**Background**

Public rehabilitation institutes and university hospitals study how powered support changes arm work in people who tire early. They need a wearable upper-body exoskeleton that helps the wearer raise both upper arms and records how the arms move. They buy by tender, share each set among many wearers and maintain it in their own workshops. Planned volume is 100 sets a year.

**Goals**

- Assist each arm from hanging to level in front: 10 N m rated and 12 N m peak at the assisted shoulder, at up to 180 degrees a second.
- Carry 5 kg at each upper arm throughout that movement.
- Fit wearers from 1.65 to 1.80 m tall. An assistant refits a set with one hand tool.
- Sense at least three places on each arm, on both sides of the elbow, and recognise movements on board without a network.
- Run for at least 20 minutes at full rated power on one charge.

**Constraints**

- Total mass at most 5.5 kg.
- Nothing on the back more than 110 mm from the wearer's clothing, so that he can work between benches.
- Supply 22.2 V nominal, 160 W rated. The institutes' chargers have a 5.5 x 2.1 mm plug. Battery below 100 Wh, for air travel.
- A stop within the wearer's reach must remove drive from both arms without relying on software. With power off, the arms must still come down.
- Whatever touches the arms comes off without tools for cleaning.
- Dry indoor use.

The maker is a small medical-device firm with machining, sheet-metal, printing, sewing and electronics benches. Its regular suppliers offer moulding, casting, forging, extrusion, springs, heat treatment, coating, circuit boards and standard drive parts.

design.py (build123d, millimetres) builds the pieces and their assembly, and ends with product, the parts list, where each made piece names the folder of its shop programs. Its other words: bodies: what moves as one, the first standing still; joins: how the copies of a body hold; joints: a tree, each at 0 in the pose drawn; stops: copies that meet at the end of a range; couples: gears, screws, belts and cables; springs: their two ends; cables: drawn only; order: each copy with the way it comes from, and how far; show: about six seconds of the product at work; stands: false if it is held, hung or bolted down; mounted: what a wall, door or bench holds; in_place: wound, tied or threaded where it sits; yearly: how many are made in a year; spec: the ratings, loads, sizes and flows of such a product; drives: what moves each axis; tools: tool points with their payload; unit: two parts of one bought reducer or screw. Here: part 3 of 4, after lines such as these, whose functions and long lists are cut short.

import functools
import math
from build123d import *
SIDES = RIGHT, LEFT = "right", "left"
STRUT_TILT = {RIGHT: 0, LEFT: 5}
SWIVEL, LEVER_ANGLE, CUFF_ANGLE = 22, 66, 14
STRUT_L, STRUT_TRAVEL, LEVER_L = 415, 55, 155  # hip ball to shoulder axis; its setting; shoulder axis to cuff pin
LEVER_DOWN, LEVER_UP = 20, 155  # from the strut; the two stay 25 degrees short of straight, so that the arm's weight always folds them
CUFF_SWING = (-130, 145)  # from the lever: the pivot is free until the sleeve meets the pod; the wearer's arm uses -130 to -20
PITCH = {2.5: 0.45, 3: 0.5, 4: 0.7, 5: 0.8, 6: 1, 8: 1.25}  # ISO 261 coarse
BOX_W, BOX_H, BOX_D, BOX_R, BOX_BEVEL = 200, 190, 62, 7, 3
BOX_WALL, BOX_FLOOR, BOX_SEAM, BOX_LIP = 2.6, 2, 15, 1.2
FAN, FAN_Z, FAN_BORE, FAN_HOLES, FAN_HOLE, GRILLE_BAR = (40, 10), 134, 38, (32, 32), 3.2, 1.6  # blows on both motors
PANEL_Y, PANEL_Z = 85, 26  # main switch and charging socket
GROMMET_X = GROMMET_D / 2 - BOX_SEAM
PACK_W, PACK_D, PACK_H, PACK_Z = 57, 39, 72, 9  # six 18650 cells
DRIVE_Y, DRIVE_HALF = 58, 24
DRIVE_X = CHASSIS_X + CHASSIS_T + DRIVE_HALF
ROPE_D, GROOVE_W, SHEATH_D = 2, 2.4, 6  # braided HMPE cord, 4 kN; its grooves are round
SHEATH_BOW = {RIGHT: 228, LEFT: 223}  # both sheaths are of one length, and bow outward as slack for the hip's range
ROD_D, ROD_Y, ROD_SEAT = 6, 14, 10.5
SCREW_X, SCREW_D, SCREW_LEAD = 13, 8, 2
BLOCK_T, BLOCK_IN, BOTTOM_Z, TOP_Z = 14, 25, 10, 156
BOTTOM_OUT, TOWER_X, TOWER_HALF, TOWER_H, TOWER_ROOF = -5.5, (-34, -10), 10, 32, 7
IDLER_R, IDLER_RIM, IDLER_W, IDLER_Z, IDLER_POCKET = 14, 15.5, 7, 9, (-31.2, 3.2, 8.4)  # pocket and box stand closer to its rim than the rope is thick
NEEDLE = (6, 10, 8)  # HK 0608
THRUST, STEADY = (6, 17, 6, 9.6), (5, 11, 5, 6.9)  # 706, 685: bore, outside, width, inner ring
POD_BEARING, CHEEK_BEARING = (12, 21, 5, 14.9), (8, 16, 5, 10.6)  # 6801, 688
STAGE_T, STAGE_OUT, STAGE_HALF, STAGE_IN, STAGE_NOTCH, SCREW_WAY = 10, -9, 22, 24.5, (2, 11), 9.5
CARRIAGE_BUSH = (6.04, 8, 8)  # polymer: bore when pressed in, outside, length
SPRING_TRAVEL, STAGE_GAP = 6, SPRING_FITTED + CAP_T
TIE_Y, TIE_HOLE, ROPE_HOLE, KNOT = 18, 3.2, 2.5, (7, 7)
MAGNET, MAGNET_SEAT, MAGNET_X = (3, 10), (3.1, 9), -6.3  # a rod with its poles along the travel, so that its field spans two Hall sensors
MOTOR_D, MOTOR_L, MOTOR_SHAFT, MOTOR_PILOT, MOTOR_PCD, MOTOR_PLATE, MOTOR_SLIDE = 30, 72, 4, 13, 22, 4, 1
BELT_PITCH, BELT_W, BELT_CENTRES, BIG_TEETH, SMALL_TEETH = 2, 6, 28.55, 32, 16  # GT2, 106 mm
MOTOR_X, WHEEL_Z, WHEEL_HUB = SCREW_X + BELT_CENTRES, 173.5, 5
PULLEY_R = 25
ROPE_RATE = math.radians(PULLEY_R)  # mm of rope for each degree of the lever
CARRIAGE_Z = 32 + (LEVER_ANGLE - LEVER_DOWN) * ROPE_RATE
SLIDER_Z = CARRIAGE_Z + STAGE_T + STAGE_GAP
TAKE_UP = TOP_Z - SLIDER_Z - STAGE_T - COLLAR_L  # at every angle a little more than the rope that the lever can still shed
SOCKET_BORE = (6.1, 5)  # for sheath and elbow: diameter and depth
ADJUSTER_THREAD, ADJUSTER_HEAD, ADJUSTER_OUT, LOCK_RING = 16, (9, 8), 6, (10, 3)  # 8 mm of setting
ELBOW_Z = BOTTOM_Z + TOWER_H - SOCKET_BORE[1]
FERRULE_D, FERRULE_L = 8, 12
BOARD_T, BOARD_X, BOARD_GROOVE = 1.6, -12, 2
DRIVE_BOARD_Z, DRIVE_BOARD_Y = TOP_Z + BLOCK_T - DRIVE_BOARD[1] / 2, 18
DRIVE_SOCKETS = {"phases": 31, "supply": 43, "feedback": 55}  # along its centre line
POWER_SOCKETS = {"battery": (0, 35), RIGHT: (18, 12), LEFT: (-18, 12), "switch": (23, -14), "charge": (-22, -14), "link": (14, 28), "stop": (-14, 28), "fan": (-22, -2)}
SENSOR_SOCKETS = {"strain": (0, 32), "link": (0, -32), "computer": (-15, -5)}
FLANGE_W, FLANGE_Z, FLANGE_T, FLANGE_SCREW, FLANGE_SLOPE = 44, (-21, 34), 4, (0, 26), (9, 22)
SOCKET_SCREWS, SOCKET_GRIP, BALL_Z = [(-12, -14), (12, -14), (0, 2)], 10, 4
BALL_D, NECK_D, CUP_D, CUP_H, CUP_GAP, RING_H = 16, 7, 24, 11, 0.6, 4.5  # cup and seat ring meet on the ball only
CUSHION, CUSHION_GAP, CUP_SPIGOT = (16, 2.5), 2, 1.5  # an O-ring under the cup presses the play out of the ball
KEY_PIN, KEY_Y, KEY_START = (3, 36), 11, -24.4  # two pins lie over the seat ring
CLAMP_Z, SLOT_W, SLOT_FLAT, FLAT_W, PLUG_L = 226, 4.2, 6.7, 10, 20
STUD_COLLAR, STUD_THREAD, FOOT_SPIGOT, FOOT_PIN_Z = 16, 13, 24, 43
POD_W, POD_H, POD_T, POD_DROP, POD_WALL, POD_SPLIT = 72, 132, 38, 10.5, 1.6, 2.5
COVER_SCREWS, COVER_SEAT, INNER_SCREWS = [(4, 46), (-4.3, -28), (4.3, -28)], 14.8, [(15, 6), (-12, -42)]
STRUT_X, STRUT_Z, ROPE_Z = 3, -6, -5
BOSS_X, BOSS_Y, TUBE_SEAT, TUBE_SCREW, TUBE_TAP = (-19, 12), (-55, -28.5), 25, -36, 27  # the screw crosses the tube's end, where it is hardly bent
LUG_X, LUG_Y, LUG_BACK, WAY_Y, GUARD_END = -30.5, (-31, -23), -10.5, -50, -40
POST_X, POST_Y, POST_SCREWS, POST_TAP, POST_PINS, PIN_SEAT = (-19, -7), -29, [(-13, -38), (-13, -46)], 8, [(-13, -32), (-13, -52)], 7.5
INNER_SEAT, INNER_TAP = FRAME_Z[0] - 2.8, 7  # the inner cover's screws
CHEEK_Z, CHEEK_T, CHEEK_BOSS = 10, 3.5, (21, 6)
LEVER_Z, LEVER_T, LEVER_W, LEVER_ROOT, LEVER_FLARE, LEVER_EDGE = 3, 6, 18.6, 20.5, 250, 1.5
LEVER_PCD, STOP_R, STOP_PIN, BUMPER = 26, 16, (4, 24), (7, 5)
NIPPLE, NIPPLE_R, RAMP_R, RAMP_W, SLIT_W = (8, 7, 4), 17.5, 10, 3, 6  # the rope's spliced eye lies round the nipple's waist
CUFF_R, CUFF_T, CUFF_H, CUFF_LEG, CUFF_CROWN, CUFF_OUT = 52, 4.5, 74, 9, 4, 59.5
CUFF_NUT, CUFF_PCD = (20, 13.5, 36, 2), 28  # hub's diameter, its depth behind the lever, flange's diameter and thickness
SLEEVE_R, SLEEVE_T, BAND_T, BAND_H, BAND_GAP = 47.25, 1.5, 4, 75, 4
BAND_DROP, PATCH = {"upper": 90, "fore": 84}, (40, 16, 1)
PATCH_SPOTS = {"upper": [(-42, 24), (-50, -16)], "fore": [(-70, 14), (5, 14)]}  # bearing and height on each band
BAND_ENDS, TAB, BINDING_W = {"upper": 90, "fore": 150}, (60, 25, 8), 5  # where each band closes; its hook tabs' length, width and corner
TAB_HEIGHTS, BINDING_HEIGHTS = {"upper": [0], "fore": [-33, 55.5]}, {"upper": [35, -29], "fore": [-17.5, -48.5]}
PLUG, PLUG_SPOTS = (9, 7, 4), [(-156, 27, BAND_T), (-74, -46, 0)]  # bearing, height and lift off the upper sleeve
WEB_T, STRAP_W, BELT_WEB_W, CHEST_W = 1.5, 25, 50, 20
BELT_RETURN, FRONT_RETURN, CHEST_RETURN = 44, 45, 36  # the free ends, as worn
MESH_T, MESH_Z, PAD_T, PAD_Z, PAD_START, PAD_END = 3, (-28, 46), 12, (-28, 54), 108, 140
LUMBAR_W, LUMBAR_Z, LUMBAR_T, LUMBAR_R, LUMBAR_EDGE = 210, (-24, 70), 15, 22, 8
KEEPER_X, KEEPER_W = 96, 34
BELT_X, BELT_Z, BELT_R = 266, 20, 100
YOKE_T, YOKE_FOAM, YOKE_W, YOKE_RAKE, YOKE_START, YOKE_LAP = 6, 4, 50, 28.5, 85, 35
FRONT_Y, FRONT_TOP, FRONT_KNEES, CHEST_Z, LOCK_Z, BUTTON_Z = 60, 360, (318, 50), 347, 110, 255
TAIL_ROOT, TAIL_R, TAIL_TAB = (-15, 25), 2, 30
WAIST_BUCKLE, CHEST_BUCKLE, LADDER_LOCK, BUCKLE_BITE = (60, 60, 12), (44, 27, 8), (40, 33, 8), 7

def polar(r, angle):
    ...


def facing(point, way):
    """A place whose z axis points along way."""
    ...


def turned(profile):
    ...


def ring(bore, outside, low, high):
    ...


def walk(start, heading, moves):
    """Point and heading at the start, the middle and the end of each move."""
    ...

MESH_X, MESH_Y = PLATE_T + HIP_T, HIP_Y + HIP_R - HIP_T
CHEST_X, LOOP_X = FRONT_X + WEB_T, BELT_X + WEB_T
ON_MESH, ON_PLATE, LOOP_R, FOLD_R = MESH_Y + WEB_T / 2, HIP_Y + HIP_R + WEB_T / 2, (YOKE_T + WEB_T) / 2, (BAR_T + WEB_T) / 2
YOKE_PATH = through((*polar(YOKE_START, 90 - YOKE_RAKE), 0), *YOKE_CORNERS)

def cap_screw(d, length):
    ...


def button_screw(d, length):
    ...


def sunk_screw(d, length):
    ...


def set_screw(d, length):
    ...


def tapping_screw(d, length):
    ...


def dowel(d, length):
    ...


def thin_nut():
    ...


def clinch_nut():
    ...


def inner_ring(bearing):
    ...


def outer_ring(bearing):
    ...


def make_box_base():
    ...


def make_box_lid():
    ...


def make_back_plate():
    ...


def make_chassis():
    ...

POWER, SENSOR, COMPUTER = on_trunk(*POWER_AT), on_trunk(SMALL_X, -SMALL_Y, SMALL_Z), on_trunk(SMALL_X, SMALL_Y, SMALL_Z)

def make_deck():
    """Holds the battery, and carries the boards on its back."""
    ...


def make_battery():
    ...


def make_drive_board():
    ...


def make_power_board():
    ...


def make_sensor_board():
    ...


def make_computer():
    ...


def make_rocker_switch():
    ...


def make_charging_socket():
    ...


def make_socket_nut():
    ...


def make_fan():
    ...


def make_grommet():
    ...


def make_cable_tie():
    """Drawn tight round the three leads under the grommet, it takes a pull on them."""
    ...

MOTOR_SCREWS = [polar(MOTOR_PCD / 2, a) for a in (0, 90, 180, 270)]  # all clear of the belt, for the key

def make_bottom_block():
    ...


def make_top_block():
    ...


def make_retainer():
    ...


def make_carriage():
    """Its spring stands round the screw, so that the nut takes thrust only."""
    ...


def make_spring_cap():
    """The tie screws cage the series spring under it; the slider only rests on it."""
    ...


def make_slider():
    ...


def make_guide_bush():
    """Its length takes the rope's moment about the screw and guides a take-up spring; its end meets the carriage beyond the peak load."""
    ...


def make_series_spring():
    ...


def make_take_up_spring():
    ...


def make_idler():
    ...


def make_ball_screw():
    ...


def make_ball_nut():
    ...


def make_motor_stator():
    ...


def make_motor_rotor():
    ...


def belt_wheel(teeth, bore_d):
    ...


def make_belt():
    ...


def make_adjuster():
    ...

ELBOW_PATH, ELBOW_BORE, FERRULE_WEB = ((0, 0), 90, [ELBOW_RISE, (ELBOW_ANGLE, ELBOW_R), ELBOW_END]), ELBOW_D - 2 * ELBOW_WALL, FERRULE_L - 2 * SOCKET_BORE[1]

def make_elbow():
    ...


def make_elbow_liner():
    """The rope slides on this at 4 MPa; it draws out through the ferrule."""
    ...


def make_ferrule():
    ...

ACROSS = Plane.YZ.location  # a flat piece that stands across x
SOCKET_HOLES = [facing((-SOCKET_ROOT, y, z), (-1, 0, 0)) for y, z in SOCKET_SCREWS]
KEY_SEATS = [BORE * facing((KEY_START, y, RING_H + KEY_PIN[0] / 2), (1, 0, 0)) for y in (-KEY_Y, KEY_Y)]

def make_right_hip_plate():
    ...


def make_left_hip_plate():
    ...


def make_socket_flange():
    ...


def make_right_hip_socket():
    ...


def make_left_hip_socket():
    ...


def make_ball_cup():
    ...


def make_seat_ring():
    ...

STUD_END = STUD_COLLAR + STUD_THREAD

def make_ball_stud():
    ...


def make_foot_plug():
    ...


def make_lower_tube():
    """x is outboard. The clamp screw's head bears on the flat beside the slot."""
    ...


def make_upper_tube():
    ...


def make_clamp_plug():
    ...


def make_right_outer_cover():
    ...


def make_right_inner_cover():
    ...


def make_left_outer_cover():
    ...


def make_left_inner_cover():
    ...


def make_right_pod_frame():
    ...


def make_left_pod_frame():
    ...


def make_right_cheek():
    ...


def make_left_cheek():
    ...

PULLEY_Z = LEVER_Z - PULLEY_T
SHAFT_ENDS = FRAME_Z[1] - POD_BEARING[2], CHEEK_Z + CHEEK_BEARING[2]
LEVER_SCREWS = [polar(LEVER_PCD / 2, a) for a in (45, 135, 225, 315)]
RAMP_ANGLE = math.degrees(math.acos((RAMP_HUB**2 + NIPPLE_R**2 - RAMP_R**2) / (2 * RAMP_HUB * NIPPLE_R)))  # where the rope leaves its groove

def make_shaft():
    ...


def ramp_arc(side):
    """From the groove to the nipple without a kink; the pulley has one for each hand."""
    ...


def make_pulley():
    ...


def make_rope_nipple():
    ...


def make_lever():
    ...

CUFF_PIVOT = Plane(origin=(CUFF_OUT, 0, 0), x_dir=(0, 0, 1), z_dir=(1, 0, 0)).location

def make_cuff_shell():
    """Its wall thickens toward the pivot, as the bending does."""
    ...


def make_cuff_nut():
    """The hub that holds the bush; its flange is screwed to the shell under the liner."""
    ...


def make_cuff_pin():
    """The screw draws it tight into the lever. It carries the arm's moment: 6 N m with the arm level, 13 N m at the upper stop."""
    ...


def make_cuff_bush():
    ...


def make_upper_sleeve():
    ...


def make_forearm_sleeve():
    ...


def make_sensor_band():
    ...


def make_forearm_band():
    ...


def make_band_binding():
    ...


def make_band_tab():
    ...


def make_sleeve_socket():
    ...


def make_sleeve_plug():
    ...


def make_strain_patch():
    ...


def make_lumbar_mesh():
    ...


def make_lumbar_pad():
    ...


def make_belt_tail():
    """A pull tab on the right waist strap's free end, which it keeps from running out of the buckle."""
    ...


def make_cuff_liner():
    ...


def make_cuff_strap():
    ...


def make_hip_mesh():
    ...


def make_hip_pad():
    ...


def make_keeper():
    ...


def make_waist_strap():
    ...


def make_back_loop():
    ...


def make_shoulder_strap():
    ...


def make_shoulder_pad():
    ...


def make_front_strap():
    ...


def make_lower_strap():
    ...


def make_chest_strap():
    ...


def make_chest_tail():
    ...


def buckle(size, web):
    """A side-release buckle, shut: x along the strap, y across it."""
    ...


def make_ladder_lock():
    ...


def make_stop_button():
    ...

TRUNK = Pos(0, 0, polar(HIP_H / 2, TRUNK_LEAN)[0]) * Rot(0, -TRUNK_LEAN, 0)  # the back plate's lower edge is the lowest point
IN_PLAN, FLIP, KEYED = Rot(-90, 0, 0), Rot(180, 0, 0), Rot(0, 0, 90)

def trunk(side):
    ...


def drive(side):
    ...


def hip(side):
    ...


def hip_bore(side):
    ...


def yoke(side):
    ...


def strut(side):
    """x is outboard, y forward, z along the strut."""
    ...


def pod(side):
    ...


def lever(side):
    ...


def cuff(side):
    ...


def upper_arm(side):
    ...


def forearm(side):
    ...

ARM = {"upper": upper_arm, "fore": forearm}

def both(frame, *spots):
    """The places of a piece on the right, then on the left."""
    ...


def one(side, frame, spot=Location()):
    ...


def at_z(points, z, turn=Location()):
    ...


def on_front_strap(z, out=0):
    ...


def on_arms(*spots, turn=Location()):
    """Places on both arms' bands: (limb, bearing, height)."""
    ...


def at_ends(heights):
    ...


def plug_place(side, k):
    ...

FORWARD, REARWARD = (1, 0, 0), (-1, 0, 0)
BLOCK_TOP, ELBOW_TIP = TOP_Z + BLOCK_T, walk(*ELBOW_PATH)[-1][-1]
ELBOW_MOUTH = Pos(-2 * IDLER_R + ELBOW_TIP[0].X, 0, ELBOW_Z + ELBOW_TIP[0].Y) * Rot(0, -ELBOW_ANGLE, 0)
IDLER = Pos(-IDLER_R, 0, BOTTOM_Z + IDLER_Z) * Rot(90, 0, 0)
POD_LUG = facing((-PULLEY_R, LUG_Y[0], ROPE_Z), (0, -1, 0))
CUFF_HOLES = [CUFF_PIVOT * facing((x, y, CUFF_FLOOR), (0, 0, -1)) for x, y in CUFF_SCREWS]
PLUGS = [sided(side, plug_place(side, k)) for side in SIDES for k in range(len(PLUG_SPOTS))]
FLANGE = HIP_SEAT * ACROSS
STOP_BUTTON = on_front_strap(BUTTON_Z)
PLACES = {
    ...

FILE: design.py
    "Flange screw": both(trunk, FLANGE * Pos(*FLANGE_SCREW, FLANGE_T)),
    **{f"{side.title()} hip socket": one(side, hip) for side in SIDES},
    "Socket insert": both(hip, *SOCKET_HOLES),
    "Socket screw": both(hip, *[hole * Pos(0, 0, SOCKET_GRIP) for hole in SOCKET_HOLES]),
    "Cushion ring": both(hip_bore, (0, 0, -CUP_H - CUSHION_GAP / 2)),
    "Ball cup": both(hip_bore),
    "Seat ring": both(hip_bore),
    "Seat pin": both(hip, *KEY_SEATS),
    # struts
    "Ball stud": both(strut),
    "Foot plug": both(strut),
    "Foot pin": both(strut, facing((-7, 0, FOOT_PIN_Z), FORWARD)),
    "Lower tube": both(strut),
    "Upper tube": both(strut),
    "Clamp plug": both(strut, (0, 0, CLAMP_Z)),
    "Clamp screw": both(strut, facing((SLOT_FLAT, 0, CLAMP_Z), FORWARD)),
    # pods
    **{f"{side.title()} {name}": one(side, pod, Pos(0, 0, z)) for side in SIDES for name, z in (("pod frame", 0), ("cheek", CHEEK_Z), ("outer cover", 0), ("inner cover", 0))},
    "Tube screw": both(pod, facing((BOSS_X[1], TUBE_SCREW, STRUT_Z), FORWARD)),
    "Cheek screw": both(pod, *at_z(POST_SCREWS, CHEEK_Z + CHEEK_T)),
    "Cheek pin": both(pod, *at_z(POST_PINS, CHEEK_Z + CHEEK_T - 10)),
    **{f"{name} {race} ring": both(pod, (0, 0, z)) for name, z in (("Pod", SHAFT_ENDS[0]), ("Cheek", CHEEK_Z)) for race in ("outer", "inner")},
    "Pod adjuster": both(pod, POD_LUG * Pos(0, 0, ADJUSTER_OUT)),
    "Pod adjuster nut": both(pod, POD_LUG),
    "Outer cover screw": both(pod, *at_z(COVER_SCREWS, COVER_SEAT)),
    "Inner cover screw": both(pod, *at_z(INNER_SCREWS, INNER_SEAT, FLIP)),
    "Shaft": both(lever),
    "Pulley": both(lever, (0, 0, PULLEY_Z)),
    "Lever": both(lever, (0, 0, LEVER_Z)),
    "Lever screw": both(lever, *at_z(LEVER_SCREWS, LEVER_Z + LEVER_T)),
    "Stop pin": both(lever, (-STOP_R, 0, LEVER_Z + LEVER_T - STOP_PIN[1])),
    "Bumper": both(lever, (-STOP_R, 0, LEVER_Z + LEVER_T - STOP_PIN[1])),
    "Rope nipple": both(lever, (NIPPLE_R, 0, PULLEY_Z)),
    "Cuff pin": both(lever, (LEVER_L, 0, LEVER_Z)),
    "Cuff screw": both(lever, (LEVER_L, 0, LEVER_Z + LEVER_T)),
    # cuffs and sleeves
    "Cuff shell": both(cuff),
    "Cuff nut": both(cuff, CUFF_PIVOT),
    "Cuff bush": both(cuff, CUFF_PIVOT),
    "Cuff insert": both(cuff, *CUFF_HOLES),
    "Hub screw": both(cuff, *[hole * Pos(0, 0, CUFF_NUT[3]) for hole in CUFF_HOLES]),
    "Cuff liner": both(cuff, IN_PLAN),
    "Cuff strap": both(cuff, IN_PLAN),
    "Upper sleeve": both(upper_arm),
    "Forearm sleeve": both(forearm),
    "Sensor band": on_arms(("upper", BAND_ENDS["upper"], 0)),
    "Forearm band": on_arms(("fore", BAND_ENDS["fore"], 0)),
    "Band binding": on_arms(*at_ends(BINDING_HEIGHTS)),
    "Band tab": on_arms(*at_ends(TAB_HEIGHTS), turn=IN_PLAN),
    "Strain patch": on_arms(*[(limb, *spot) for limb in ARM for spot in PATCH_SPOTS[limb]]),
    "Sleeve socket": PLUGS,
    "Sleeve plug": PLUGS,
    # belt and harness
    "Lumbar mesh": [TRUNK * Pos(MESH_X, 0, sum(LUMBAR_Z) / 2) * ACROSS],
    "Lumbar pad": [TRUNK * Pos(MESH_X + MESH_T, 0, sum(LUMBAR_Z) / 2) * ACROSS],
    "Hip mesh": both(trunk, Pos(0, 0, sum(MESH_Z) / 2) * IN_PLAN),
    "Hip pad": both(trunk, Pos(0, 0, sum(PAD_Z) / 2) * IN_PLAN),
    "Keeper": both(trunk, Pos(KEEPER_X, 0, 0) * Rot(0, 0, 90)),
    "Waist strap": both(trunk, Pos(0, 0, BELT_Z) * IN_PLAN),
    "Waist buckle": [TRUNK * Pos(BELT_X + FOLD_R, 0, BELT_Z) * ACROSS],
    "Belt tail": [TRUNK * Pos(BELT_X + 2 * FOLD_R + 1.5 * WEB_T + TAIL_R, -WAIST_BUCKLE[0] / 2 - 3, BELT_Z) * Rot(90, 0, 0)],
    "Back loop": both(yoke),
    "Shoulder strap": both(yoke),
    "Shoulder pad": both(yoke),
    "Front strap": both(trunk, (0, -FRONT_Y, 0)),
    "Lower strap": both(trunk, (0, -FRONT_Y, 0)),
    "Ladder lock": both(trunk, on_front_strap(LOCK_Z, FOLD_R)),
    "Chest strap": both(trunk, Pos(CHEST_X, -FRONT_Y - STRAP_W / 2, CHEST_Z) * ACROSS),
    "Chest buckle": [TRUNK * Pos(CHEST_X + FOLD_R, 0, CHEST_Z) * ACROSS],
    "Chest tail": [TRUNK * Pos(CHEST_X + 2 * FOLD_R + WEB_T, BUCKLE_BITE - CHEST_BUCKLE[0] / 2 - CHEST_RETURN + CHEST_W / 2, CHEST_Z)],
    "Stop button": [TRUNK * STOP_BUTTON],
}


def lay(name, piece):
    return [at * piece for at in PLACES[name]]


# ================================================================ names, points and steps for the product's description
def copies(name):
    return [f"{name}-{k + 1}" for k in range(len(PLACES[name]))]


def of(side, *names):
    """The copies of these pieces on one side; a name with "*" is a handed piece."""
    out = []
    for name in names:
        if name.startswith("*"):
            out.append(f"{side.title()} {name[1:]}-1")
        else:
            every = copies(name)
            half = len(every) // 2
            out += every[:half] if side == RIGHT else every[half:]
    return out


def pair(side, a, b):
    return [of(side, a)[0], of(side, b)[0]]


def all_joined(how, *pairs):
    """On each side the copies of the first piece of a pair are shared out evenly among those of the second."""
    sets = [(of(side, a), of(side, b)) for a, b in pairs for side in SIDES]
    return [[copy, holders[k * len(holders) // len(some)], how] for some, holders in sets for k, copy in enumerate(some)]


def on_bands(how, name, spots):
    """The copies of a piece that lies on the arms' bands, each with its band."""
    bands = [band_ for limb, band_ in zip(ARM, ("Sensor band", "Forearm band")) for _ in spots[limb]]
    return [[copy, band_, how] for side in SIDES for copy, band_ in zip(of(side, name), of(side, *bands))]


def spot(side, frame, *point):
    x, y, z = (frame(side) * Pos(*point)).position
    return [round(x, 3), round(y if side == RIGHT else -y, 3), round(z, 3)]


def way(side, frame, *vector):
    x, y, z = (frame(side) * Pos(*vector)).position - frame(side).position
    return [round(x, 5), round(y if side == RIGHT else -y, 5), round(z, 5)]


def about(side, frame, *vector):
    """An axis about which both sides turn alike."""
    return [v if side == RIGHT else -v for v in way(side, frame, *vector)]


def put(what, direction, travel):
    return {"put": what, "from": direction, "travel": travel}


def place_of(copy):
    name, _, number = copy.rpartition("-")
    return PLACES[name][int(number) - 1]


def driven(what, travel=25, end=1):
    """Each copy goes in along its own axis."""
    return [put([copy], [round(end * v, 5) for v in Plane(place_of(copy)).z_dir], travel) for copy in what]


def group(name, first, *steps):
    return {"group": name, "steps": [{"put": first}, *steps]}


def threaded(what):
    return [{"put": [copy], "in_place": "threaded"} for copy in what]


def drive_steps(side):
    my = functools.partial(of, side)
    up, down = way(side, drive, 0, 0, 1), way(side, drive, 0, 0, -1)
    return [
        group(f"{side} slider", my("Slider"), put(my("Guide bush"), up, 50), put(my("Magnet"), up, 15)),
        group(f"{side} stage", my("Carriage"), put(my("Carriage bush"), down, 15), put(my("Ball screw", "Ball nut"), down, 140), *driven(my("Nut screw")),
              put(my("Steady outer ring", "Steady inner ring"), down, 10), put(my("Series spring"), up, 130), put(my("Spring cap"), up, 100), *driven(my("Tie screw"), 55)),
        group(f"{side} idler", my("Idler"), *driven(my("Idler bearing"), 10)),
        group(f"{side} elbow", my("Elbow"), *driven(my("Ferrule"), 10)),
        group(f"{side} motor", my("Motor stator", "Motor rotor")),
        group(f"{side} belt", my("Screw wheel", "Motor wheel"), {"put": my("Belt"), "in_place": "wound"}),  # both wheels go on with the belt round them
        group(f"{side} drive", my("Bottom block"), put([f"@{side} idler"], down, 30), *driven(my("Idler pin")), put(my("Guide rod"), up, 15), put([f"@{side} stage"], up, 155),
              put(my("Take-up spring"), up, 110), put([f"@{side} slider"], up, 110), put(my("Drive board"), up, 10), put(my("Top block"), up, 35), *driven(my("Drive board screw")),
              *[put(list(rings), up, 35) for rings in zip(my("Thrust outer ring"), my("Thrust inner ring"))], *driven(my("Lock nut")),
              put(my("Retainer"), up, 20), *driven(my("Retainer screw")), put([f"@{side} motor"], down, 30), *driven(my("Motor screw")),
              put([f"@{side} belt"], up, 15), *driven(my("Wheel set screw")), put([f"@{side} elbow"], up, 10), *threaded(my("Elbow liner"))),
    ]


def arm_steps(side):
    """The lever goes in by hand with its bearings and the rope's eye; the rope's plain end is then threaded to the slider. It is changed the same way."""
    my = functools.partial(of, side)
    up, down, out, inward = (way(side, strut, *v) for v in ((0, 0, 1), (0, 0, -1), (1, 0, 0), (-1, 0, 0)))
    mouth = way(side, hip_bore, 0, 0, 1)
    return [
        group(f"{side} lower strut", my("Foot plug"), put(my("Lower tube"), up, 30), *driven(my("Foot pin"))),
        group(f"{side} ball", my("Ball stud"), put(my("Seat ring"), up, 30), put([f"@{side} lower strut"], up, 20)),
        group(f"{side} hip joint", my("*hip socket"), *driven(my("Socket insert"), 10), put(my("Cushion ring"), mouth, 35), put(my("Ball cup"), mouth, 35), put([f"@{side} ball"], mouth, 30), *driven(my("Seat pin"), 40, -1)),
        put(my("Socket flange"), way(side, hip, 1, 0, 0), 10), *driven(my("Flange screw")),
        put([f"@{side} hip joint"], way(side, hip, 1, 0, 0), 20), *driven(my("Socket screw")),
        group(f"{side} lever", my("Pulley"), put(my("Shaft"), inward, 30), put(my("Lever"), out, 15), *driven(my("Stop pin")), *driven(my("Lever screw")),
              put(my("Bumper", "Rope nipple"), inward, 10), put(my("Pod outer ring", "Pod inner ring"), inward, 10), put(my("Cheek outer ring", "Cheek inner ring"), out, 10)),
        group(f"{side} pod adjuster", my("Pod adjuster"), *driven(my("Pod adjuster nut"), 20, -1)),
        group(f"{side} upper strut", my("Upper tube"), put(my("Clamp plug"), down, 25)),
        group(f"{side} pod", my("*pod frame"), put([f"@{side} pod adjuster"], down, 30), put([f"@{side} upper strut"], down, 30), *driven(my("Tube screw"), 30),
              put([f"@{side} lever"], out, 30), *driven(my("Cheek pin")), put(my("*cheek"), out, 15), *driven(my("Cheek screw")),
              put(my("*inner cover"), inward, 30), *driven(my("Inner cover screw")), put(my("*outer cover"), out, 30), *driven(my("Outer cover screw"))),
        put([f"@{side} pod"], up, 100), *driven(my("Clamp screw")),
    ]


def cuff_steps(side):
    my = functools.partial(of, side)
    inward, outward = way(side, cuff, -1, 0, 0), way(side, cuff, 1, 0, 0)
    return [
        group(f"{side} hub", my("Cuff nut"), put(my("Cuff bush"), outward, 15)),
        group(f"{side} cuff", my("Cuff shell"), *driven(my("Cuff insert"), 10), put([f"@{side} hub"], inward, 20), *driven(my("Hub screw")), put(my("Cuff pin"), inward, 20),
              put(my("Cuff liner"), inward, 60), *threaded(my("Cuff strap"))),
        put([f"@{side} cuff"], inward, 8), *driven(my("Cuff screw")),
        *threaded(my("Upper sleeve", "Forearm sleeve", "Sensor band", "Forearm band", "Band binding", "Band tab")),
        *[put([patch], [round(v, 5) for v in Plane(place_of(patch)).x_dir], 3) for patch in my("Strain patch")],
        *[{**step, "put": [*step["put"], plug]} for step, plug in zip(driven(my("Sleeve socket"), 5), my("Sleeve plug"))],
    ]


def arm_joints(side):
    body, name = (lambda part: f"{side} {part}"), (lambda joint: f"{side} {joint}")
    up, bent = way(side, drive, 0, 0, 1), CUFF_ANGLE - LEVER_ANGLE
    lever_range = [LEVER_DOWN - LEVER_ANGLE, LEVER_UP - LEVER_ANGLE]
    return [
        {"name": name("hip"), "type": "ball", "on": "trunk", "moves": body("lower strut"), "at": spot(side, strut, 0, 0, 0), "axis": way(side, strut, 0, 0, 1),
         "range": HIP_RANGE[side], "after": {name("shoulder"): 70}, "holds_by": pair(side, "Ball cup", "Ball stud")},  # the O-ring's 175 N gives 0.7 N m of friction, which bears the arm unit upright
        {"name": name("length"), "type": "slide", "on": body("lower strut"), "moves": body("pod"), "at": spot(side, strut, 0, 0, CLAMP_Z), "axis": way(side, strut, 0, 0, 1),
         "range": [-STRUT_TRAVEL, 0], "holds_by": pair(side, "Clamp screw", "Lower tube")},
        {"name": name("shoulder"), "type": "hinge", "on": body("pod"), "moves": body("lever"), "at": spot(side, pod, 0, 0, 0), "axis": about(side, pod, 0, 0, 1), "range": lever_range},
        {"name": name("cuff"), "type": "hinge", "on": body("lever"), "moves": body("cuff"), "at": spot(side, cuff, CUFF_OUT, 0, 0), "axis": about(side, pod, 0, 0, 1),
         "range": [a - bent for a in CUFF_SWING], "after": {name("shoulder"): 70}, "holds_by": "load"},  # the arm in it holds and turns it; empty, it hangs under its pin
        {"name": name("nut"), "type": "slide", "on": "trunk", "moves": body("carriage"), "at": spot(side, drive, 0, 0, CARRIAGE_Z), "axis": up, "range": [a * ROPE_RATE for a in lever_range]},
        {"name": name("series spring"), "type": "slide", "on": body("carriage"), "moves": body("cap"), "at": spot(side, drive, SCREW_X, 0, SLIDER_Z), "axis": up, "range": [-SPRING_TRAVEL, 0]},
        {"name": name("take-up"), "type": "slide", "on": body("cap"), "moves": body("slider"), "at": spot(side, drive, 0, 0, SLIDER_Z), "axis": up, "range": [0, TAKE_UP],
         "holds_by": "load"},  # the rope holds the slider down, and lets it rise when the wearer lifts his arm ahead of the motor
        {"name": name("screw"), "type": "hinge", "on": "trunk", "moves": body("screw"), "at": spot(side, drive, SCREW_X, 0, BLOCK_TOP), "axis": up},
        {"name": name("rotor"), "type": "hinge", "on": "trunk", "moves": body("rotor"), "at": spot(side, drive, MOTOR_X, 0, BLOCK_TOP), "axis": up},
        {"name": name("idler"), "type": "hinge", "on": "trunk", "moves": body("idler"), "at": spot(side, drive, *IDLER.position), "axis": about(side, drive, 0, -1, 0)},
    ]


# Each ball swings 29 degrees about its bore's axis: 31 forward of upright and 27 back; inward it ends where the arm meets the harness.
# The swivel has no stop: its range is what the wearer's shoulder and the sheath allow. No latch holds the ball: its range is stated with the arm raised
HIP_RANGE = {RIGHT: {"tilt": [-26, 30], "lean": [-27, 8], "turn": [-53, 22]}, LEFT: {"tilt": [-8, 27], "lean": [-25, 31], "turn": [-22, 53]}}
BODIES = {
    "lower strut": ["Ball stud", "Foot plug", "Foot pin", "Lower tube"],
    "pod": ["Upper tube", "Clamp plug", "Clamp screw", "*pod frame", "*cheek", "*outer cover", "*inner cover", "Tube screw", "Cheek screw", "Cheek pin", "Pod outer ring",
            "Cheek outer ring", "Pod adjuster", "Pod adjuster nut", "Outer cover screw", "Inner cover screw"],
    "lever": ["Shaft", "Pod inner ring", "Cheek inner ring", "Pulley", "Lever", "Lever screw", "Stop pin", "Bumper", "Rope nipple", "Cuff pin", "Cuff screw"],
    "cuff": ["Cuff shell", "Cuff nut", "Cuff bush", "Cuff insert", "Hub screw", "Cuff liner", "Cuff strap", "Upper sleeve", "Forearm sleeve", "Sensor band", "Forearm band",
             "Band binding", "Band tab", "Strain patch", "Sleeve socket", "Sleeve plug"],
    "carriage": ["Carriage", "Carriage bush", "Ball nut", "Nut screw", "Series spring", "Take-up spring"],
    "cap": ["Spring cap", "Tie screw"],
    "slider": ["Slider", "Guide bush", "Magnet"],
    "screw": ["Ball screw", "Steady inner ring", "Thrust inner ring", "Lock nut", "Screw wheel"],
    "rotor": ["Motor rotor", "Motor wheel"],
    "idler": ["Idler", "Idler bearing"],
}
SHARED = {"screw": ("Wheel set screw", 0, 1), "rotor": ("Wheel set screw", 1, 2)}


def members(side, part):
    name, first, last = SHARED.get(part, (None, 0, 0))
    return of(side, *BODIES[part]) + (of(side, name)[first:last] if name else [])


def made(material, finish, *names, **more):
    return {name: {"folder": name.lower().replace(" ", "_").replace("-", "_"), "material": material, "finish": finish, **more} for name in names}


def bought(what, *names, **more):
    return {name: {"bought": what, **more} for name in names}


def thread(male, d, start, end, pitch=None):
    return {"male": male, "d": d, "pitch": pitch or PITCH[d], "from": list(start), "to": list(end)}


def handed(*names):
    return [f"{side.title()} {name}" for name in names for side in SIDES]


ALU, SHEET, LEVER_ALLOY, STAINLESS, TUBE_STEEL = "aluminium 6061-T6", "aluminium 5052-H32", "aluminium 7075-T6", "stainless steel 303", "stainless steel 304"
STUD_STEEL = "alloy steel 42CrMo4"  # hardened and tempered: a knock on the strut bends the ball's neck
GREY, BLACK, TAN = "#3b3c3e plastic", "#17181b plastic", "#b39c84"
MOTOR = "brushless motor 30 mm, 24 V 75 W, 0.11 N m, with Hall sensors, 1024-line encoder and winding thermistor"
BALL_SCREW = "ball screw 0802, 8 x 2, with flanged nut and machined ends"
CONNECTOR = "wire-to-wire connector pair without latch, held by friction, 5 poles at 1.25 mm, 50 V 1 A"

# Rails: battery, 22.2 V (25.2 V full), 15 A fuse on the power board -> main switch's transistor -> 5 V 3 A converter (sensor board, computer, fan)
#        and -> stop button's transistor -> motor rail, 22.2 V, 2 x 3.4 A (4 A peak), with a clamp against regenerated energy; each drive board makes its own 5 V from it.
# Each motor: phases (4 A) and feedback (Hall sensors, encoder, thermistor) leads to its drive board, whose bridges chop at 4.1 A, or at 1.9 A past the Hall latch, whatever the program asks;
#        that board: supply lead (motor rail, CAN, run line) from the power board.
# Rope travel and end switches: Hall sensors on the drive board itself, as is the thermal switch that puts its bridge to sleep at 85 degrees C. No brakes. Fan: 5 V 0.12 A, two cores from the power board.
# Stop button: two contacts, four cores; one opens the motor rail, the other the run line, which puts all bridges to sleep and which both controllers read.
# Main switch, charging socket: two cores each to the power board. Sensor board: link lead (5 V, CAN); computer: 5 V and serial from the sensor board.
# Strain patches: two cores each, gathered at a socket on each sleeve; from its plug one five-core lead an arm runs to the sensor board's 16-bit inputs.
def route(side, *stops):
    """Points of a cable on one side: (body, frame, point, direction)."""
    return [[body if body == "trunk" else f"{side} {body}", spot(side, frame, *point), way(side, frame, *Vector(*direction).normalized())] for body, frame, point, direction in stops]


def in_box(side, *stops):
    return route(side, *[("trunk", trunk, point, direction) for point, direction in stops])


def at_socket(card, place, height):
    return tuple((card * Pos(*place, BOARD_T + height)).position)

def sheath(side):
    mouth = lambda s: drive(s) * ELBOW_MOUTH
    return route(side, ("trunk", mouth, (0, 0, FERRULE_WEB), (0, 0, 1)), ("trunk", mouth, (0, 0, FERRULE_L), (0, 0, 1)),
                 ("trunk", trunk, (6, -SHEATH_BOW[side], 206), (0.2, -0.12, 1)),
                 ("pod", pod, (-PULLEY_R, -POD_H / 2 - POD_DROP, ROPE_Z), (0, 1, 0)),
                 ("pod", pod, (-PULLEY_R, LUG_Y[0] - ADJUSTER_OUT - ADJUSTER_HEAD[1] + SOCKET_BORE[1], ROPE_Z), (0, 1, 0)))


def rope(side):
    axle = IDLER.position
    round_idler = [("trunk", drive, (axle.X + x, 0, axle.Z + z), (z, 0, -x)) for x, z in (polar(IDLER_R, a) for a in range(0, -181, -45))]
    bend = [("trunk", drive, (p.X - 2 * IDLER_R, 0, p.Y + ELBOW_Z), (polar(1, a)[0], 0, polar(1, a)[1])) for p, a in walk(*ELBOW_PATH)[1][::2]]
    wrap = [(body, frame, (x, y, ROPE_Z), (y, -x, 0)) for body, frame, angles in (("pod", pod, (180, 145, 110)), ("lever", lever, (70, RAMP_ANGLE))) for x, y in (polar(PULLEY_R, a) for a in angles)]
    eye = [("lever", lever, ((ramp_arc(1) @ u).X, (ramp_arc(1) @ u).Y, ROPE_Z), ramp_arc(1) % u) for u in (0.4, 0.85)]
    return route(side, ("slider", drive, (0, 0, SLIDER_Z + STAGE_T - KNOT[1]), (0, 0, -1)), ("carriage", drive, (0, 0, CARRIAGE_Z), (0, 0, -1)), *round_idler, *bend) + sheath(side) + route(side, *wrap, *eye)


BEHIND = -DRIVE_X - DRIVE_HALF - 2  # the leads cross the drives in the gap under the lid
MOTOR_Y, MOTOR_FOOT = MOTOR_X - DRIVE_Y, BLOCK_TOP - MOTOR_PLATE - MOTOR_L


def to_drive_board(socket):
    z, face = DRIVE_BOARD_Z + DRIVE_SOCKETS[socket], BOARD_X - BOARD_T - DRIVE_Y
    return [((BEHIND, -52, z - 30), (0, -1, 1)), ((BEHIND, -79, z - 8), (0, -1, 0.4)), ((-45, -92, z - 2), (1, 0, 0.15)), ((-DRIVE_X, -79, z), (0, 1, 0)), ((-DRIVE_X, face - 0.5, z), (0, 1, 0))]


def motor_lead(side, socket, y, z):
    return in_box(side, ((-DRIVE_X, y, MOTOR_FOOT), (0, 0, -1)), ((-41, y, z), REARWARD), ((-50, y, z), REARWARD), ((BEHIND, y - 9, z + 1), (0, -1, 0.3)), *to_drive_board(socket))


def supply_lead(side):
    return in_box(side, (at_socket(POWER, POWER_SOCKETS[RIGHT], 3), (0, 0, 1)), ((BEHIND, -28, 76), (0, -1, 1)), *to_drive_board("supply"))


def panel_lead(side, socket, x, y, dz):
    px, py = POWER_SOCKETS[socket]
    return in_box(side, (at_socket(POWER, (abs(px), py + dz), 0.5), REARWARD), ((BEHIND, -30, 32 + dz), (0, -1, 0)), ((BEHIND, -60, 32 + dz), (0, -1, 0)),
                  ((x, -y + 5, PANEL_Z + dz), (0, -1, 0)), ((x, -y, PANEL_Z + dz), (0, -1, 0)))


def battery_lead(y):
    x, top = POWER_SOCKETS["battery"]
    return in_box(RIGHT, ((-34, y, PACK_Z + PACK_H), (0, 0, 1)), ((-44, y, 92), REARWARD), (at_socket(POWER, (x - y, top - 6), 3.4), (0, 0, -1)))


def fan_lead(dy):
    x, y = POWER_SOCKETS["fan"]
    return in_box(RIGHT, ((-BOX_FLOOR - FAN[1] + 1, 9 + dy, FAN_Z - FAN[0] / 2), (0, 0, -1)), ((-22, 9 + dy, 88), REARWARD), ((-50, 11 + dy, 88), REARWARD),
                  ((BEHIND, 20 + dy, 66), (0, 0.1, -1)), (at_socket(POWER, (x - dy, y), 0.5), FORWARD))


def over_shoulder(y, count, edge=-1):
    """From inside the box, through its grommet and along the outer (-1) or the inner (1) edge of a shoulder pad."""
    stops = [stop for move in walk(*YOKE_PATH) for stop in move[1:]][:count]
    along = [("trunk", yoke, (p.X, edge * (YOKE_W / 2 + 1.5), p.Y), (polar(1, a)[0], 0, polar(1, a)[1])) for p, a in stops]
    rise = [((-10, -20, 214), (0, -1, 0.8)), ((14, -52, 238), (0.6, -0.5, 1))] if edge < 0 else [((-6, 0, 216), (0.5, 0, 1))]
    return [("trunk", trunk, point, direction) for point, direction in (
        ((-48, y, 176), FORWARD), ((-16, y, 176), FORWARD), ((GROMMET_X, y, BOX_H - 7), (0, 0, 1)), ((GROMMET_X, y, BOX_H + 4), (0, 0, 1)), *rise)] + along


def on_band(limb, bearing, z, rise, lift=2.2):
    """A point just off an arm band, heading round it or along it."""
    x, y = polar(SLEEVE_R + BAND_T + lift, bearing)
    t = polar(rise[0], bearing + 90)
    return "cuff", ARM[limb], (x, y, z - BAND_DROP[limb]), (*t, rise[1])


def at_plug(k, x):
    return "cuff", lambda side: plug_place(side, k), (x, 0, PLUG[2] / 2), (1, 0, 0)


PLUG_BACK, SOCKET_BACK = -PLUG[0] / 2 - 6, PLUG[0] / 2


def strain_lead(side):
    inside = in_box(RIGHT, (at_socket(SENSOR, SENSOR_SOCKETS["strain"], 2.1), (0, 0, 1)))
    loop = [("cuff", cuff, (-8 + x, k - CUFF_R - 10, 25 + h), (-h, 0, x)) for k in range(5) for x, h in [polar(18, 180 + 90 * k)]]  # slack for the raised arm, flat against the cuff
    bearing, z, _ = PLUG_SPOTS[0]
    return inside + route(side, *over_shoulder(-1.8, 5), *loop, ("cuff", cuff, (-4, -CUFF_R - 4, -CUFF_H / 2), (0.4, 0, -1)), on_band("upper", bearing - 26, z + 18, (0, -1), 12), at_plug(0, PLUG_BACK))


def stop_lead():
    button = lambda side: TRUNK * STOP_BUTTON
    return in_box(RIGHT, (at_socket(POWER, POWER_SOCKETS["stop"], 0.5), REARWARD), ((BEHIND - 0.8, 8, 78), (0, -0.6, 1)), ((BEHIND - 0.8, 0, 100), (0, 0, 1)), ((BEHIND - 0.8, 0, 168), (0, 0, 1))) + route(
        RIGHT, *over_shoulder(0, 13, 1), ("trunk", button, (36, 16, 3), (-1, -0.3, 0)), ("trunk", button, (14, 7, 3), (-1, -0.5, 0)))


def patch_leads(side):
    """Thin leads run on from the sleeve's socket from patch to patch; a second connector parts the two bands."""
    (a, az), (b, bz) = PATCH_SPOTS["upper"]
    (c, cz), (d, dz) = PATCH_SPOTS["fore"]
    white, red = "#e9e9e4 plastic", "#b8443c plastic"
    backward = lambda body, frame, point, direction: (body, frame, point, -Vector(direction))
    return [
        (white, route(side, at_plug(0, SOCKET_BACK), on_band("upper", a - 85, az + 1, (1, 0)), on_band("upper", a - 50, az + 6, (1, 0)), on_band("upper", a - 18, az, (1, -0.3), 1.6))),
        (red, route(side, on_band("upper", a + 12, az, (0, -1), 1.6), on_band("upper", b + 18, bz, (-0.3, -1), 1.6))),
        (white, route(side, on_band("upper", b, bz, (0, -1), 1.6), on_band("upper", b - 5, bz - 20, (-0.5, -1), 2.6), backward(*at_plug(1, SOCKET_BACK)))),
        (red, route(side, backward(*at_plug(1, PLUG_BACK)), on_band("fore", 62, 71, (-1, -0.3), 3), on_band("fore", 25, 74, (-1, 0.1), 3), on_band("fore", d, 52, (0, -1)), on_band("fore", d, dz, (0, -1), 1.6))),
        (white, route(side, on_band("fore", d - 18, dz, (-1, 0), 1.6), on_band("fore", (c + d) / 2, dz, (-1, 0), 1.6), on_band("fore", c + 18, cz, (-1, 0), 1.6))),
    ]


def link_lead(dx):
    (px, py), (sx, sy) = POWER_SOCKETS["link"], SENSOR_SOCKETS["link"]
    return in_box(RIGHT, (at_socket(POWER, (px + dx, py), 0.5), REARWARD), ((BEHIND, -px - dx, 80), (0, 0, 1)), (at_socket(SENSOR, (sx + dx, sy), 2.1), (0, 0, 1)))


def computer_lead(dy):
    x, y = SENSOR_SOCKETS["computer"]
    return in_box(RIGHT, (at_socket(SENSOR, (x, y + dy), 2.2), (0, 1, 0)), (at_socket(COMPUTER, (-9, y + dy), 2.2), (0, 1, 0)))


def cable(d, finish, points):
    return {"d": d, "finish": finish, "through": points}


POLES = [(1, "red plastic"), (-1, "black plastic")]
CABLES = [
    *[cable(ROPE_D, "#d8d8d2 plastic", rope(side)) for side in SIDES],
    *[cable(SHEATH_D, "black rubber", sheath(side)) for side in SIDES],
    *[cable(2.5, finish, battery_lead(2.5 * k)) for k, finish in POLES],
    *[cable(3, "black rubber", supply_lead(side)) for side in SIDES],
    *[cable(2.4, "black rubber", motor_lead(side, "phases", MOTOR_Y - 7, 86.5)) for side in SIDES],
    *[cable(2, "grey plastic", motor_lead(side, "feedback", MOTOR_Y - 2, 88)) for side in SIDES],
    *[cable(1.5, finish, panel_lead(RIGHT, "switch", 14.5 - BOX_D, PANEL_Y - 2.4, k)) for k, finish in POLES],
    *[cable(1.5, finish, panel_lead(LEFT, "charge", 11 - BOX_D, PANEL_Y - 3.25, -k)) for k, finish in POLES],
    *[cable(1.5, finish, link_lead(k)) for k, finish in POLES],
    *[cable(1.2, finish, computer_lead(k)) for k, finish in POLES],
    *[cable(1, finish, fan_lead(0.6 * k)) for k, finish in POLES],
    cable(2, "black rubber", stop_lead()),
    *[cable(2, "#55585c plastic", strain_lead(side)) for side in SIDES],
    *[cable(1.4, finish, points) for side in SIDES for finish, points in patch_leads(side)],
]


def reach(shoulder, cuff_turn, forward, outward, swivel, sides=SIDES):
    hips = {RIGHT: {"tilt": forward, "lean": -outward, "turn": -swivel}, LEFT: {"tilt": outward, "lean": STRUT_TILT[LEFT] - forward, "turn": swivel}}
    return {f"{side} {joint}": value for side in sides for joint, value in {"shoulder": shoulder, "cuff": cuff_turn, **{f"hip.{k}": v for k, v in hips[side].items()}}.items()}


SHOW = [
    {"move": reach(39, 27, 9, 3, 0), "seconds": 1.1},
    {"move": reach(79, 31, 14, 5, 0), "seconds": 1.1},
    {"move": reach(68, 32, 10, 3, 30), "seconds": 1.1},
    {"move": {**reach(84, 31, 15, 5, 0, [RIGHT]), **reach(35, 26, 7, 0, 26, [LEFT])}, "seconds": 1.1},
    {"move": dict.fromkeys(reach(0, 0, 0, 0, 0), 0), "seconds": 1.6},
]


if __name__ == "__main__":
    assembly = Compound(children=[
        *lay("Back plate", make_back_plate()),  # Back plate
        *lay("Box base", make_box_base()),  # Box base
        *lay("Box lid", make_box_lid()),  # Box lid
        *lay("Chassis", make_chassis()),  # Chassis
        *lay("Box washer", turned(ring(5.3, 10, 0, 1))),  # Box washer
        *lay("Box screw", button_screw(5, 12)),  # Box screw
        *lay("Lid screw", button_screw(4, 10)),  # Lid screw
        *lay("Battery", make_battery()),  # Battery
        *lay("Deck", make_deck()),  # Deck
        *lay("Deck screw", sunk_screw(4, 8)),  # Deck screw
        *lay("Power board", make_power_board()),  # Power board
        *lay("Sensor board", make_sensor_board()),  # Sensor board
        *lay("Computer", make_computer()),  # Computer
        *lay("Board screw", tapping_screw(2.2, 6.5)),  # Board screw
        *lay("Main switch", make_rocker_switch()),  # Main switch
        *lay("Charging socket", make_charging_socket()),  # Charging socket
        *lay("Socket nut", make_socket_nut()),  # Socket nut
        *lay("Fan", make_fan()),  # Fan
        *lay("Fan screw", tapping_screw(4.2, 9.5)),  # Fan screw
        *lay("Grommet", make_grommet()),  # Grommet
        *lay("Cable tie", make_cable_tie()),  # Cable tie
        *lay("Bottom block", make_bottom_block()),  # Bottom block
        *lay("Top block", make_top_block()),  # Top block
        *lay("Block screw", sunk_screw(4, 12)),  # Block screw
        *lay("Guide rod", dowel(ROD_D, TOP_Z - BOTTOM_Z - BLOCK_T + 2 * ROD_SEAT)),  # Guide rod
        *lay("Idler", make_idler()),  # Idler
        *lay("Idler bearing", turned(ring(NEEDLE[0] + 0.04, NEEDLE[1], 0, NEEDLE[2]))),  # Idler bearing
        *lay("Idler pin", dowel(NEEDLE[0], 2 * TOWER_HALF)),  # Idler pin
        *lay("Steady outer ring", outer_ring(STEADY)),  # Steady outer ring
        *lay("Steady inner ring", inner_ring(STEADY)),  # Steady inner ring
        *lay("Thrust outer ring", outer_ring(THRUST)),  # Thrust outer ring
        *lay("Thrust inner ring", inner_ring(THRUST)),  # Thrust inner ring
        *lay("Lock nut", thin_nut()),  # Lock nut
        *lay("Retainer", make_retainer()),  # Retainer
        *lay("Retainer screw", button_screw(3, 6)),  # Retainer screw
        *lay("Ball screw", make_ball_screw()),  # Ball screw
        *lay("Ball nut", make_ball_nut()),  # Ball nut
        *lay("Nut screw", cap_screw(3, 12)),  # Nut screw
        *lay("Carriage", make_carriage()),  # Carriage
        *lay("Carriage bush", turned(ring(*CARRIAGE_BUSH[:2], 0, CARRIAGE_BUSH[2]))),  # Carriage bush
        *lay("Spring cap", make_spring_cap()),  # Spring cap
        *lay("Slider", make_slider()),  # Slider
        *lay("Guide bush", make_guide_bush()),  # Guide bush
        *lay("Series spring", make_series_spring()),  # Series spring
        *lay("Take-up spring", make_take_up_spring()),  # Take-up spring
        *lay("Tie screw", cap_screw(3, 50)),  # Tie screw
        *lay("Magnet", turned([(0, 0), *ring(0, MAGNET[0], 0, MAGNET[1])[1:]])),  # Magnet
        *lay("Motor stator", make_motor_stator()),  # Motor stator
        *lay("Motor rotor", make_motor_rotor()),  # Motor rotor
        *lay("Motor screw", cap_screw(3, 8)),  # Motor screw
        *lay("Screw wheel", belt_wheel(BIG_TEETH, 5)),  # Screw wheel
        *lay("Motor wheel", belt_wheel(SMALL_TEETH, MOTOR_SHAFT)),  # Motor wheel
        *lay("Wheel set screw", set_screw(3, 4)),  # Wheel set screw
        *lay("Belt", make_belt()),  # Belt
        *lay("Drive board", make_drive_board()),  # Drive board
        *lay("Drive board screw", button_screw(3, 6)),  # Drive board screw
        *lay("Elbow", make_elbow()),  # Elbow
        *lay("Elbow liner", make_elbow_liner()),  # Elbow liner
        *lay("Ferrule", make_ferrule()),  # Ferrule
        *lay("Right hip plate", make_right_hip_plate()),  # Right hip plate
        *lay("Left hip plate", make_left_hip_plate()),  # Left hip plate
        *lay("Hip nut", clinch_nut()),  # Hip nut
        *lay("Hip screw", sunk_screw(4, 10)),  # Hip screw
        *lay("Hip insert", turned(ring(4, 5, -6, 0))),  # Hip insert
        *lay("Socket flange", make_socket_flange()),  # Socket flange
        *lay("Flange screw", button_screw(4, 10)),  # Flange screw
        *lay("Right hip socket", make_right_hip_socket()),  # Right hip socket
        *lay("Left hip socket", make_left_hip_socket()),  # Left hip socket
        *lay("Socket insert", turned(ring(4, 5, -6, 0))),  # Socket insert
        *lay("Socket screw", sunk_screw(4, 16)),  # Socket screw
        *lay("Cushion ring", Torus(sum(CUSHION) / 2, CUSHION[1] / 2)),  # Cushion ring
        *lay("Ball cup", make_ball_cup()),  # Ball cup
        *lay("Seat ring", make_seat_ring()),  # Seat ring
        *lay("Seat pin", dowel(*KEY_PIN)),  # Seat pin
        *lay("Ball stud", make_ball_stud()),  # Ball stud
        *lay("Foot plug", make_foot_plug()),  # Foot plug
        *lay("Foot pin", dowel(3, 14)),  # Foot pin
        *lay("Lower tube", make_lower_tube()),  # Lower tube
        *lay("Upper tube", make_upper_tube()),  # Upper tube
        *lay("Clamp plug", make_clamp_plug()),  # Clamp plug
        *lay("Clamp screw", button_screw(4, 10)),  # Clamp screw
        *lay("Right pod frame", make_right_pod_frame()),  # Right pod frame
        *lay("Left pod frame", make_left_pod_frame()),  # Left pod frame
        *lay("Right cheek", make_right_cheek()),  # Right cheek
        *lay("Left cheek", make_left_cheek()),  # Left cheek
        *lay("Right outer cover", make_right_outer_cover()),  # Right outer cover
        *lay("Left outer cover", make_left_outer_cover()),  # Left outer cover
        *lay("Right inner cover", make_right_inner_cover()),  # Right inner cover
        *lay("Left inner cover", make_left_inner_cover()),  # Left inner cover
        *lay("Tube screw", button_screw(4, 25)),  # Tube screw
        *lay("Cheek screw", button_screw(4, 10)),  # Cheek screw
        *lay("Cheek pin", dowel(3, 10)),  # Cheek pin
        *lay("Pod outer ring", outer_ring(POD_BEARING)),  # Pod outer ring
        *lay("Pod inner ring", inner_ring(POD_BEARING)),  # Pod inner ring
        *lay("Cheek outer ring", outer_ring(CHEEK_BEARING)),  # Cheek outer ring
        *lay("Cheek inner ring", inner_ring(CHEEK_BEARING)),  # Cheek inner ring
        *lay("Pod adjuster", make_adjuster()),  # Pod adjuster
        *lay("Pod adjuster nut", turned(ring(6, LOCK_RING[0], 0, LOCK_RING[1]))),  # Pod adjuster nut
        *lay("Outer cover screw", cap_screw(2.5, 5)),  # Outer cover screw
        *lay("Inner cover screw", sunk_screw(3, 8)),  # Inner cover screw
        *lay("Shaft", make_shaft()),  # Shaft
        *lay("Pulley", make_pulley()),  # Pulley
        *lay("Lever", make_lever()),  # Lever
        *lay("Lever screw", sunk_screw(4, 16)),  # Lever screw
        *lay("Stop pin", dowel(*STOP_PIN)),  # Stop pin
        *lay("Bumper", turned(ring(STOP_PIN[0], BUMPER[0], 0, BUMPER[1]))),  # Bumper
        *lay("Rope nipple", make_rope_nipple()),  # Rope nipple
        *lay("Cuff bush", make_cuff_bush()),  # Cuff bush
        *lay("Cuff shell", make_cuff_shell()),  # Cuff shell
        *lay("Cuff nut", make_cuff_nut()),  # Cuff nut
        *lay("Cuff screw", button_screw(5, 10)),  # Cuff screw
        *lay("Cuff pin", make_cuff_pin()),  # Cuff pin
        *lay("Cuff insert", turned(ring(3, 4, -4, 0))),  # Cuff insert
        *lay("Hub screw", sunk_screw(3, 6)),  # Hub screw
        *lay("Cuff liner", make_cuff_liner()),  # Cuff liner
        *lay("Cuff strap", make_cuff_strap()),  # Cuff strap
        *lay("Upper sleeve", make_upper_sleeve()),  # Upper sleeve
        *lay("Forearm sleeve", make_forearm_sleeve()),  # Forearm sleeve
        *lay("Sensor band", make_sensor_band()),  # Sensor band
        *lay("Forearm band", make_forearm_band()),  # Forearm band
        *lay("Band binding", make_band_binding()),  # Band binding
        *lay("Band tab", make_band_tab()),  # Band tab
        *lay("Strain patch", make_strain_patch()),  # Strain patch
        *lay("Sleeve socket", make_sleeve_socket()),  # Sleeve socket
        *lay("Sleeve plug", make_sleeve_plug()),  # Sleeve plug
        *lay("Lumbar mesh", make_lumbar_mesh()),  # Lumbar mesh
        *lay("Lumbar pad", make_lumbar_pad()),  # Lumbar pad
        *lay("Hip mesh", make_hip_mesh()),  # Hip mesh
        *lay("Hip pad", make_hip_pad()),  # Hip pad
        *lay("Keeper", make_keeper()),  # Keeper
        *lay("Waist strap", make_waist_strap()),  # Waist strap
        *lay("Waist buckle", buckle(WAIST_BUCKLE, BELT_WEB_W)),  # Waist buckle
        *lay("Belt tail", make_belt_tail()),  # Belt tail
        *lay("Back loop", make_back_loop()),  # Back loop
        *lay("Shoulder strap", make_shoulder_strap()),  # Shoulder strap
        *lay("Shoulder pad", make_shoulder_pad()),  # Shoulder pad
        *lay("Front strap", make_front_strap()),  # Front strap
        *lay("Lower strap", make_lower_strap()),  # Lower strap
        *lay("Ladder lock", make_ladder_lock()),  # Ladder lock
        *lay("Chest strap", make_chest_strap()),  # Chest strap
        *lay("Chest buckle", buckle(CHEST_BUCKLE, CHEST_W)),  # Chest buckle
        *lay("Chest tail", make_chest_tail()),  # Chest tail
        *lay("Stop button", make_stop_button()),  # Stop button
    ])

front, rear, above = (way(RIGHT, trunk, *v) for v in (FORWARD, REARWARD, (0, 0, 1)))
product = {
    "name": "Powered shoulder-assist exoskeleton with sensor sleeves",
    "yearly": 100,
    "pieces": {
        **made(SHEET, "aluminium", "Chassis", "Retainer"),
        **made("ABS", "#232427 plastic", "Box base"),
        **made("ABS", GREY, "Box lid"),
        **made("PA12", GREY, *handed("hip socket", "hip plate")),
        **made("PA12", "#333437 plastic", *handed("outer cover")),
        **made("PA12", BLACK, "Deck", *handed("inner cover")),
        **made("PA12", "#47494a plastic", "Cuff shell"),
        **made(ALU, "#1d1e22 paint", "Back plate", "Cuff nut"),
        **made(ALU, "aluminium", "Bottom block", "Top block", "Carriage", "Spring cap", "Slider", "Idler", "Socket flange", "Foot plug", "Lower tube", "Clamp plug", "Pulley", *handed("pod frame", "cheek")),
        **made(LEVER_ALLOY, "aluminium", "Lever"),
        **made("phosphor bronze", "bronze", "Guide bush"),
        **made("brass C360", "brass", "Rope nipple"),
        **made("spring steel", "blackened steel", "Series spring", "Take-up spring"),
        **made("acetal (POM)", BLACK, "Ball cup", "Seat ring"),
        **made(STAINLESS, "stainless steel", "Ferrule", "Shaft", "Cuff pin"),
        **made(STUD_STEEL, "nickel", "Ball stud", threads=[thread(True, 8, (0, 0, STUD_END), (0, 0, STUD_COLLAR + 2.65))]),
        **made(STAINLESS, "stainless steel", "Pod adjuster", folder="adjuster", threads=[thread(True, 6, (0, 0, -2), (0, 0, -ADJUSTER_THREAD))]),
        **made(TUBE_STEEL, "stainless steel", "Upper tube", "Elbow"),
        **made("FR4", "green", "Power board", "Sensor board"),
        **made("FR4", "black", "Drive board"),
        **made("foam", TAN, "Lumbar pad", "Hip pad"),
        **made("foam", "#16171b", "Shoulder pad", "Cuff liner", "Sensor band", "Forearm band"),
        **made("fabric", "#16171b", "Shoulder strap"),
        **made("fabric", "#b9b8b4", "Lumbar mesh", "Hip mesh"),
        **made("fabric", TAN, "Keeper"),
        **made("fabric", "#38393b", "Cuff strap", "Band tab"),  # self-gripping hook-and-loop tape
        **made("fabric", "#2b2c30", "Band binding"),
        **made("fabric", "#202227", "Waist strap", "Belt tail", "Back loop", "Front strap", "Lower strap", "Chest strap", "Chest tail", "Upper sleeve", "Forearm sleeve"),
        **bought("ISO7380 M5x12", "Box screw"),
        **bought("ISO7089 M5", "Box washer"),
        **bought("ISO7380 M5x10", "Cuff screw"),
        **bought("ISO7380 M4x10", "Lid screw", "Flange screw", "Cheek screw"),
        **bought("ISO7380 M4x10", "Clamp screw", finish="stainless steel"),
        **bought("ISO7380 M4x25", "Tube screw"),
        **bought("ISO7380 M3x6", "Retainer screw", "Drive board screw"),
        **bought("ISO10642 M4x8", "Deck screw"),
        **bought("ISO10642 M4x10", "Hip screw"),
        **bought("ISO10642 M4x12", "Block screw"),
        **bought("CLINCH M4", "Hip nut"),
        **bought("ISO10642 M4x16", "Lever screw", "Socket screw"),
        **bought("ISO10642 M3x8", "Inner cover screw"),
        **bought("ISO10642 M3x6", "Hub screw"),
        **bought("ISO4762 M3x8", "Motor screw"),
        **bought("ISO4762 M3x12", "Nut screw"),
        **bought("ISO4762 M3x50", "Tie screw"),
        **bought("ISO4762 M2.5x5", "Outer cover screw", finish="blackened steel"),
        **bought("ISO4026 M3x4", "Wheel set screw"),
        **bought("TAPPING 2.2x6.5", "Board screw"),
        **bought("TAPPING 4.2x9.5", "Fan screw", finish="blackened steel"),
        **bought("ISO4035 M6x0.75", "Lock nut"),
        **bought("INSERT M3x4", "Cuff insert"),
        **bought("INSERT M4x6", "Hip insert", "Socket insert"),
        **bought("ISO2338 3x10", "Cheek pin"),
        **bought("ISO2338 3x14", "Foot pin"),
        **bought("BEARING 685", "Steady outer ring", "Steady inner ring"),
        **bought("BEARING 6801", "Pod outer ring", "Pod inner ring"),
        **bought("BEARING 688", "Cheek outer ring", "Cheek inner ring"),
        **bought("ORING 16x2.5", "Cushion ring"),
        **bought("MAGNET 3x10", "Magnet"),
        **bought("SWITCH rocker", "Main switch"),
        **bought("JACK 5.5x2.1", "Charging socket"),
        **bought("panel nut M8x1", "Socket nut", material="brass", finish="nickel", threads=[thread(False, 8, (0, 0, 0), (0, 0, 2), 1)]),
        **bought("angular contact bearing 706, 6 x 17 x 6", "Thrust outer ring", "Thrust inner ring", material="bearing steel 100Cr6", finish="steel"),
        **bought("needle bearing HK 0608", "Idler bearing", material="bearing steel 100Cr6", finish="steel", grams=2.1),
        **bought("hardened dowel pin ISO 8734 6 x 20", "Idler pin", material="bearing steel 100Cr6", finish="steel"),
        **bought("hardened dowel pin ISO 8734 4 x 24", "Stop pin", material="bearing steel 100Cr6", finish="steel"),
        **bought("hardened dowel pin ISO 8734 3 x 36", "Seat pin", material="bearing steel 100Cr6", finish="steel"),
        **bought("flanged steel bush with PTFE lining, ISO 3547, 12 x 14 x 12", "Cuff bush", material="steel", finish="blackened steel"),
        **bought("polymer plain bush 6 x 8 x 8", "Carriage bush", material="PA6", finish="#55585c plastic"),
        **bought("hardened and ground shaft 6 h6 x 153", "Guide rod", material="hardened shaft steel", finish="chrome"),
        **bought(BALL_SCREW, "Ball screw", material="bearing steel 100Cr6", finish="steel", grams=58, threads=[thread(True, 6, (0, 0, WHEEL_Z), (0, 0, BLOCK_TOP - 0.5), 0.75)]),
        **bought(BALL_SCREW, "Ball nut", material="bearing steel 100Cr6", finish="steel", grams=22),
        **bought(MOTOR, "Motor stator", material="steel", finish="blackened steel", grams=175, threads=[thread(False, 3, (x, y, 0), (x, y, -5.5)) for x, y in MOTOR_SCREWS]),
        **bought(MOTOR, "Motor rotor", material="steel", finish="steel", grams=50),
        **bought("timing pulley GT2, 32 teeth, bore 5", "Screw wheel", material="aluminium", finish="aluminium", threads=[thread(False, 3, (6.5, 0, WHEEL_HUB / 2), (2.5, 0, WHEEL_HUB / 2))]),
        **bought("timing pulley GT2, 16 teeth, bore 4", "Motor wheel", material="aluminium", finish="aluminium", threads=[thread(False, 3, (6.5, 0, WHEEL_HUB / 2), (2, 0, WHEEL_HUB / 2))]),
        **bought("timing belt GT2 106 x 6", "Belt", material="rubber CR", finish="black rubber"),
        **bought("knurled lock ring M6, 10 x 3, for a cable adjuster", "Pod adjuster nut", material="brass", finish="nickel", threads=[thread(False, 6, (0, 0, 0), (0, 0, LOCK_RING[1]))]),
        **bought("fan 40 x 40 x 10, 5 V 0.6 W, 10 m3/h", "Fan", material="PBT-GF30", finish=BLACK, grams=14),
        **bought(CONNECTOR, "Sleeve socket", "Sleeve plug", material="PA6", finish="#e8e8e4 plastic"),
        **bought("polyurethane sleeve 4 x 7 x 5, 90 Shore A", "Bumper", material="TPU", finish="#c9a227 plastic"),
        **bought("PTFE liner tube 4 x 2.5", "Elbow liner", material="PTFE", finish="#e8e8e4 plastic", flexible=True),
        **bought("cable tie 2.5 x 100", "Cable tie", material="PA6", finish=BLACK, flexible=True),
        **bought("split rubber grommet 6 x 8", "Grommet", material="rubber EPDM", finish="black rubber"),
        **bought("lithium-ion battery pack 6S1P 22.2 V 3.4 Ah 10 A with protection board and thermistor", "Battery", material="PVC", finish="#2458a8 plastic", grams=315),
        **bought("single-board computer with radio, 65 x 30, 5 V 3 W", "Computer", material="FR4", finish="#1d6b34 plastic", grams=11),
        **bought("latching stop button in a strap clip, two normally closed contacts, 30 V 1 A", "Stop button", material="PA6", finish=BLACK, grams=14),
        **bought("stretchable strain sensor 40 x 16, 10 kilohm", "Strain patch", material="TPU", finish="#e8e8e4 plastic"),
        **bought("side-release buckle 50 mm with a strap clip at each end", "Waist buckle", material="acetal (POM)", finish=GREY, grams=28),
        **bought("side-release buckle 20 mm with a strap clip at each end", "Chest buckle", material="acetal (POM)", finish=BLACK, grams=6),
        **bought("strap adjuster clip (ladder lock) 25 mm", "Ladder lock", material="acetal (POM)", finish=GREY),
    },
    "bodies": {"trunk": ["Back plate-1"], **{f"{side} {part}": members(side, part) for side in SIDES for part in BODIES}},
    "joins": [
        *[[nut, "Back plate-1", "press"] for nut in copies("Hip nut")],
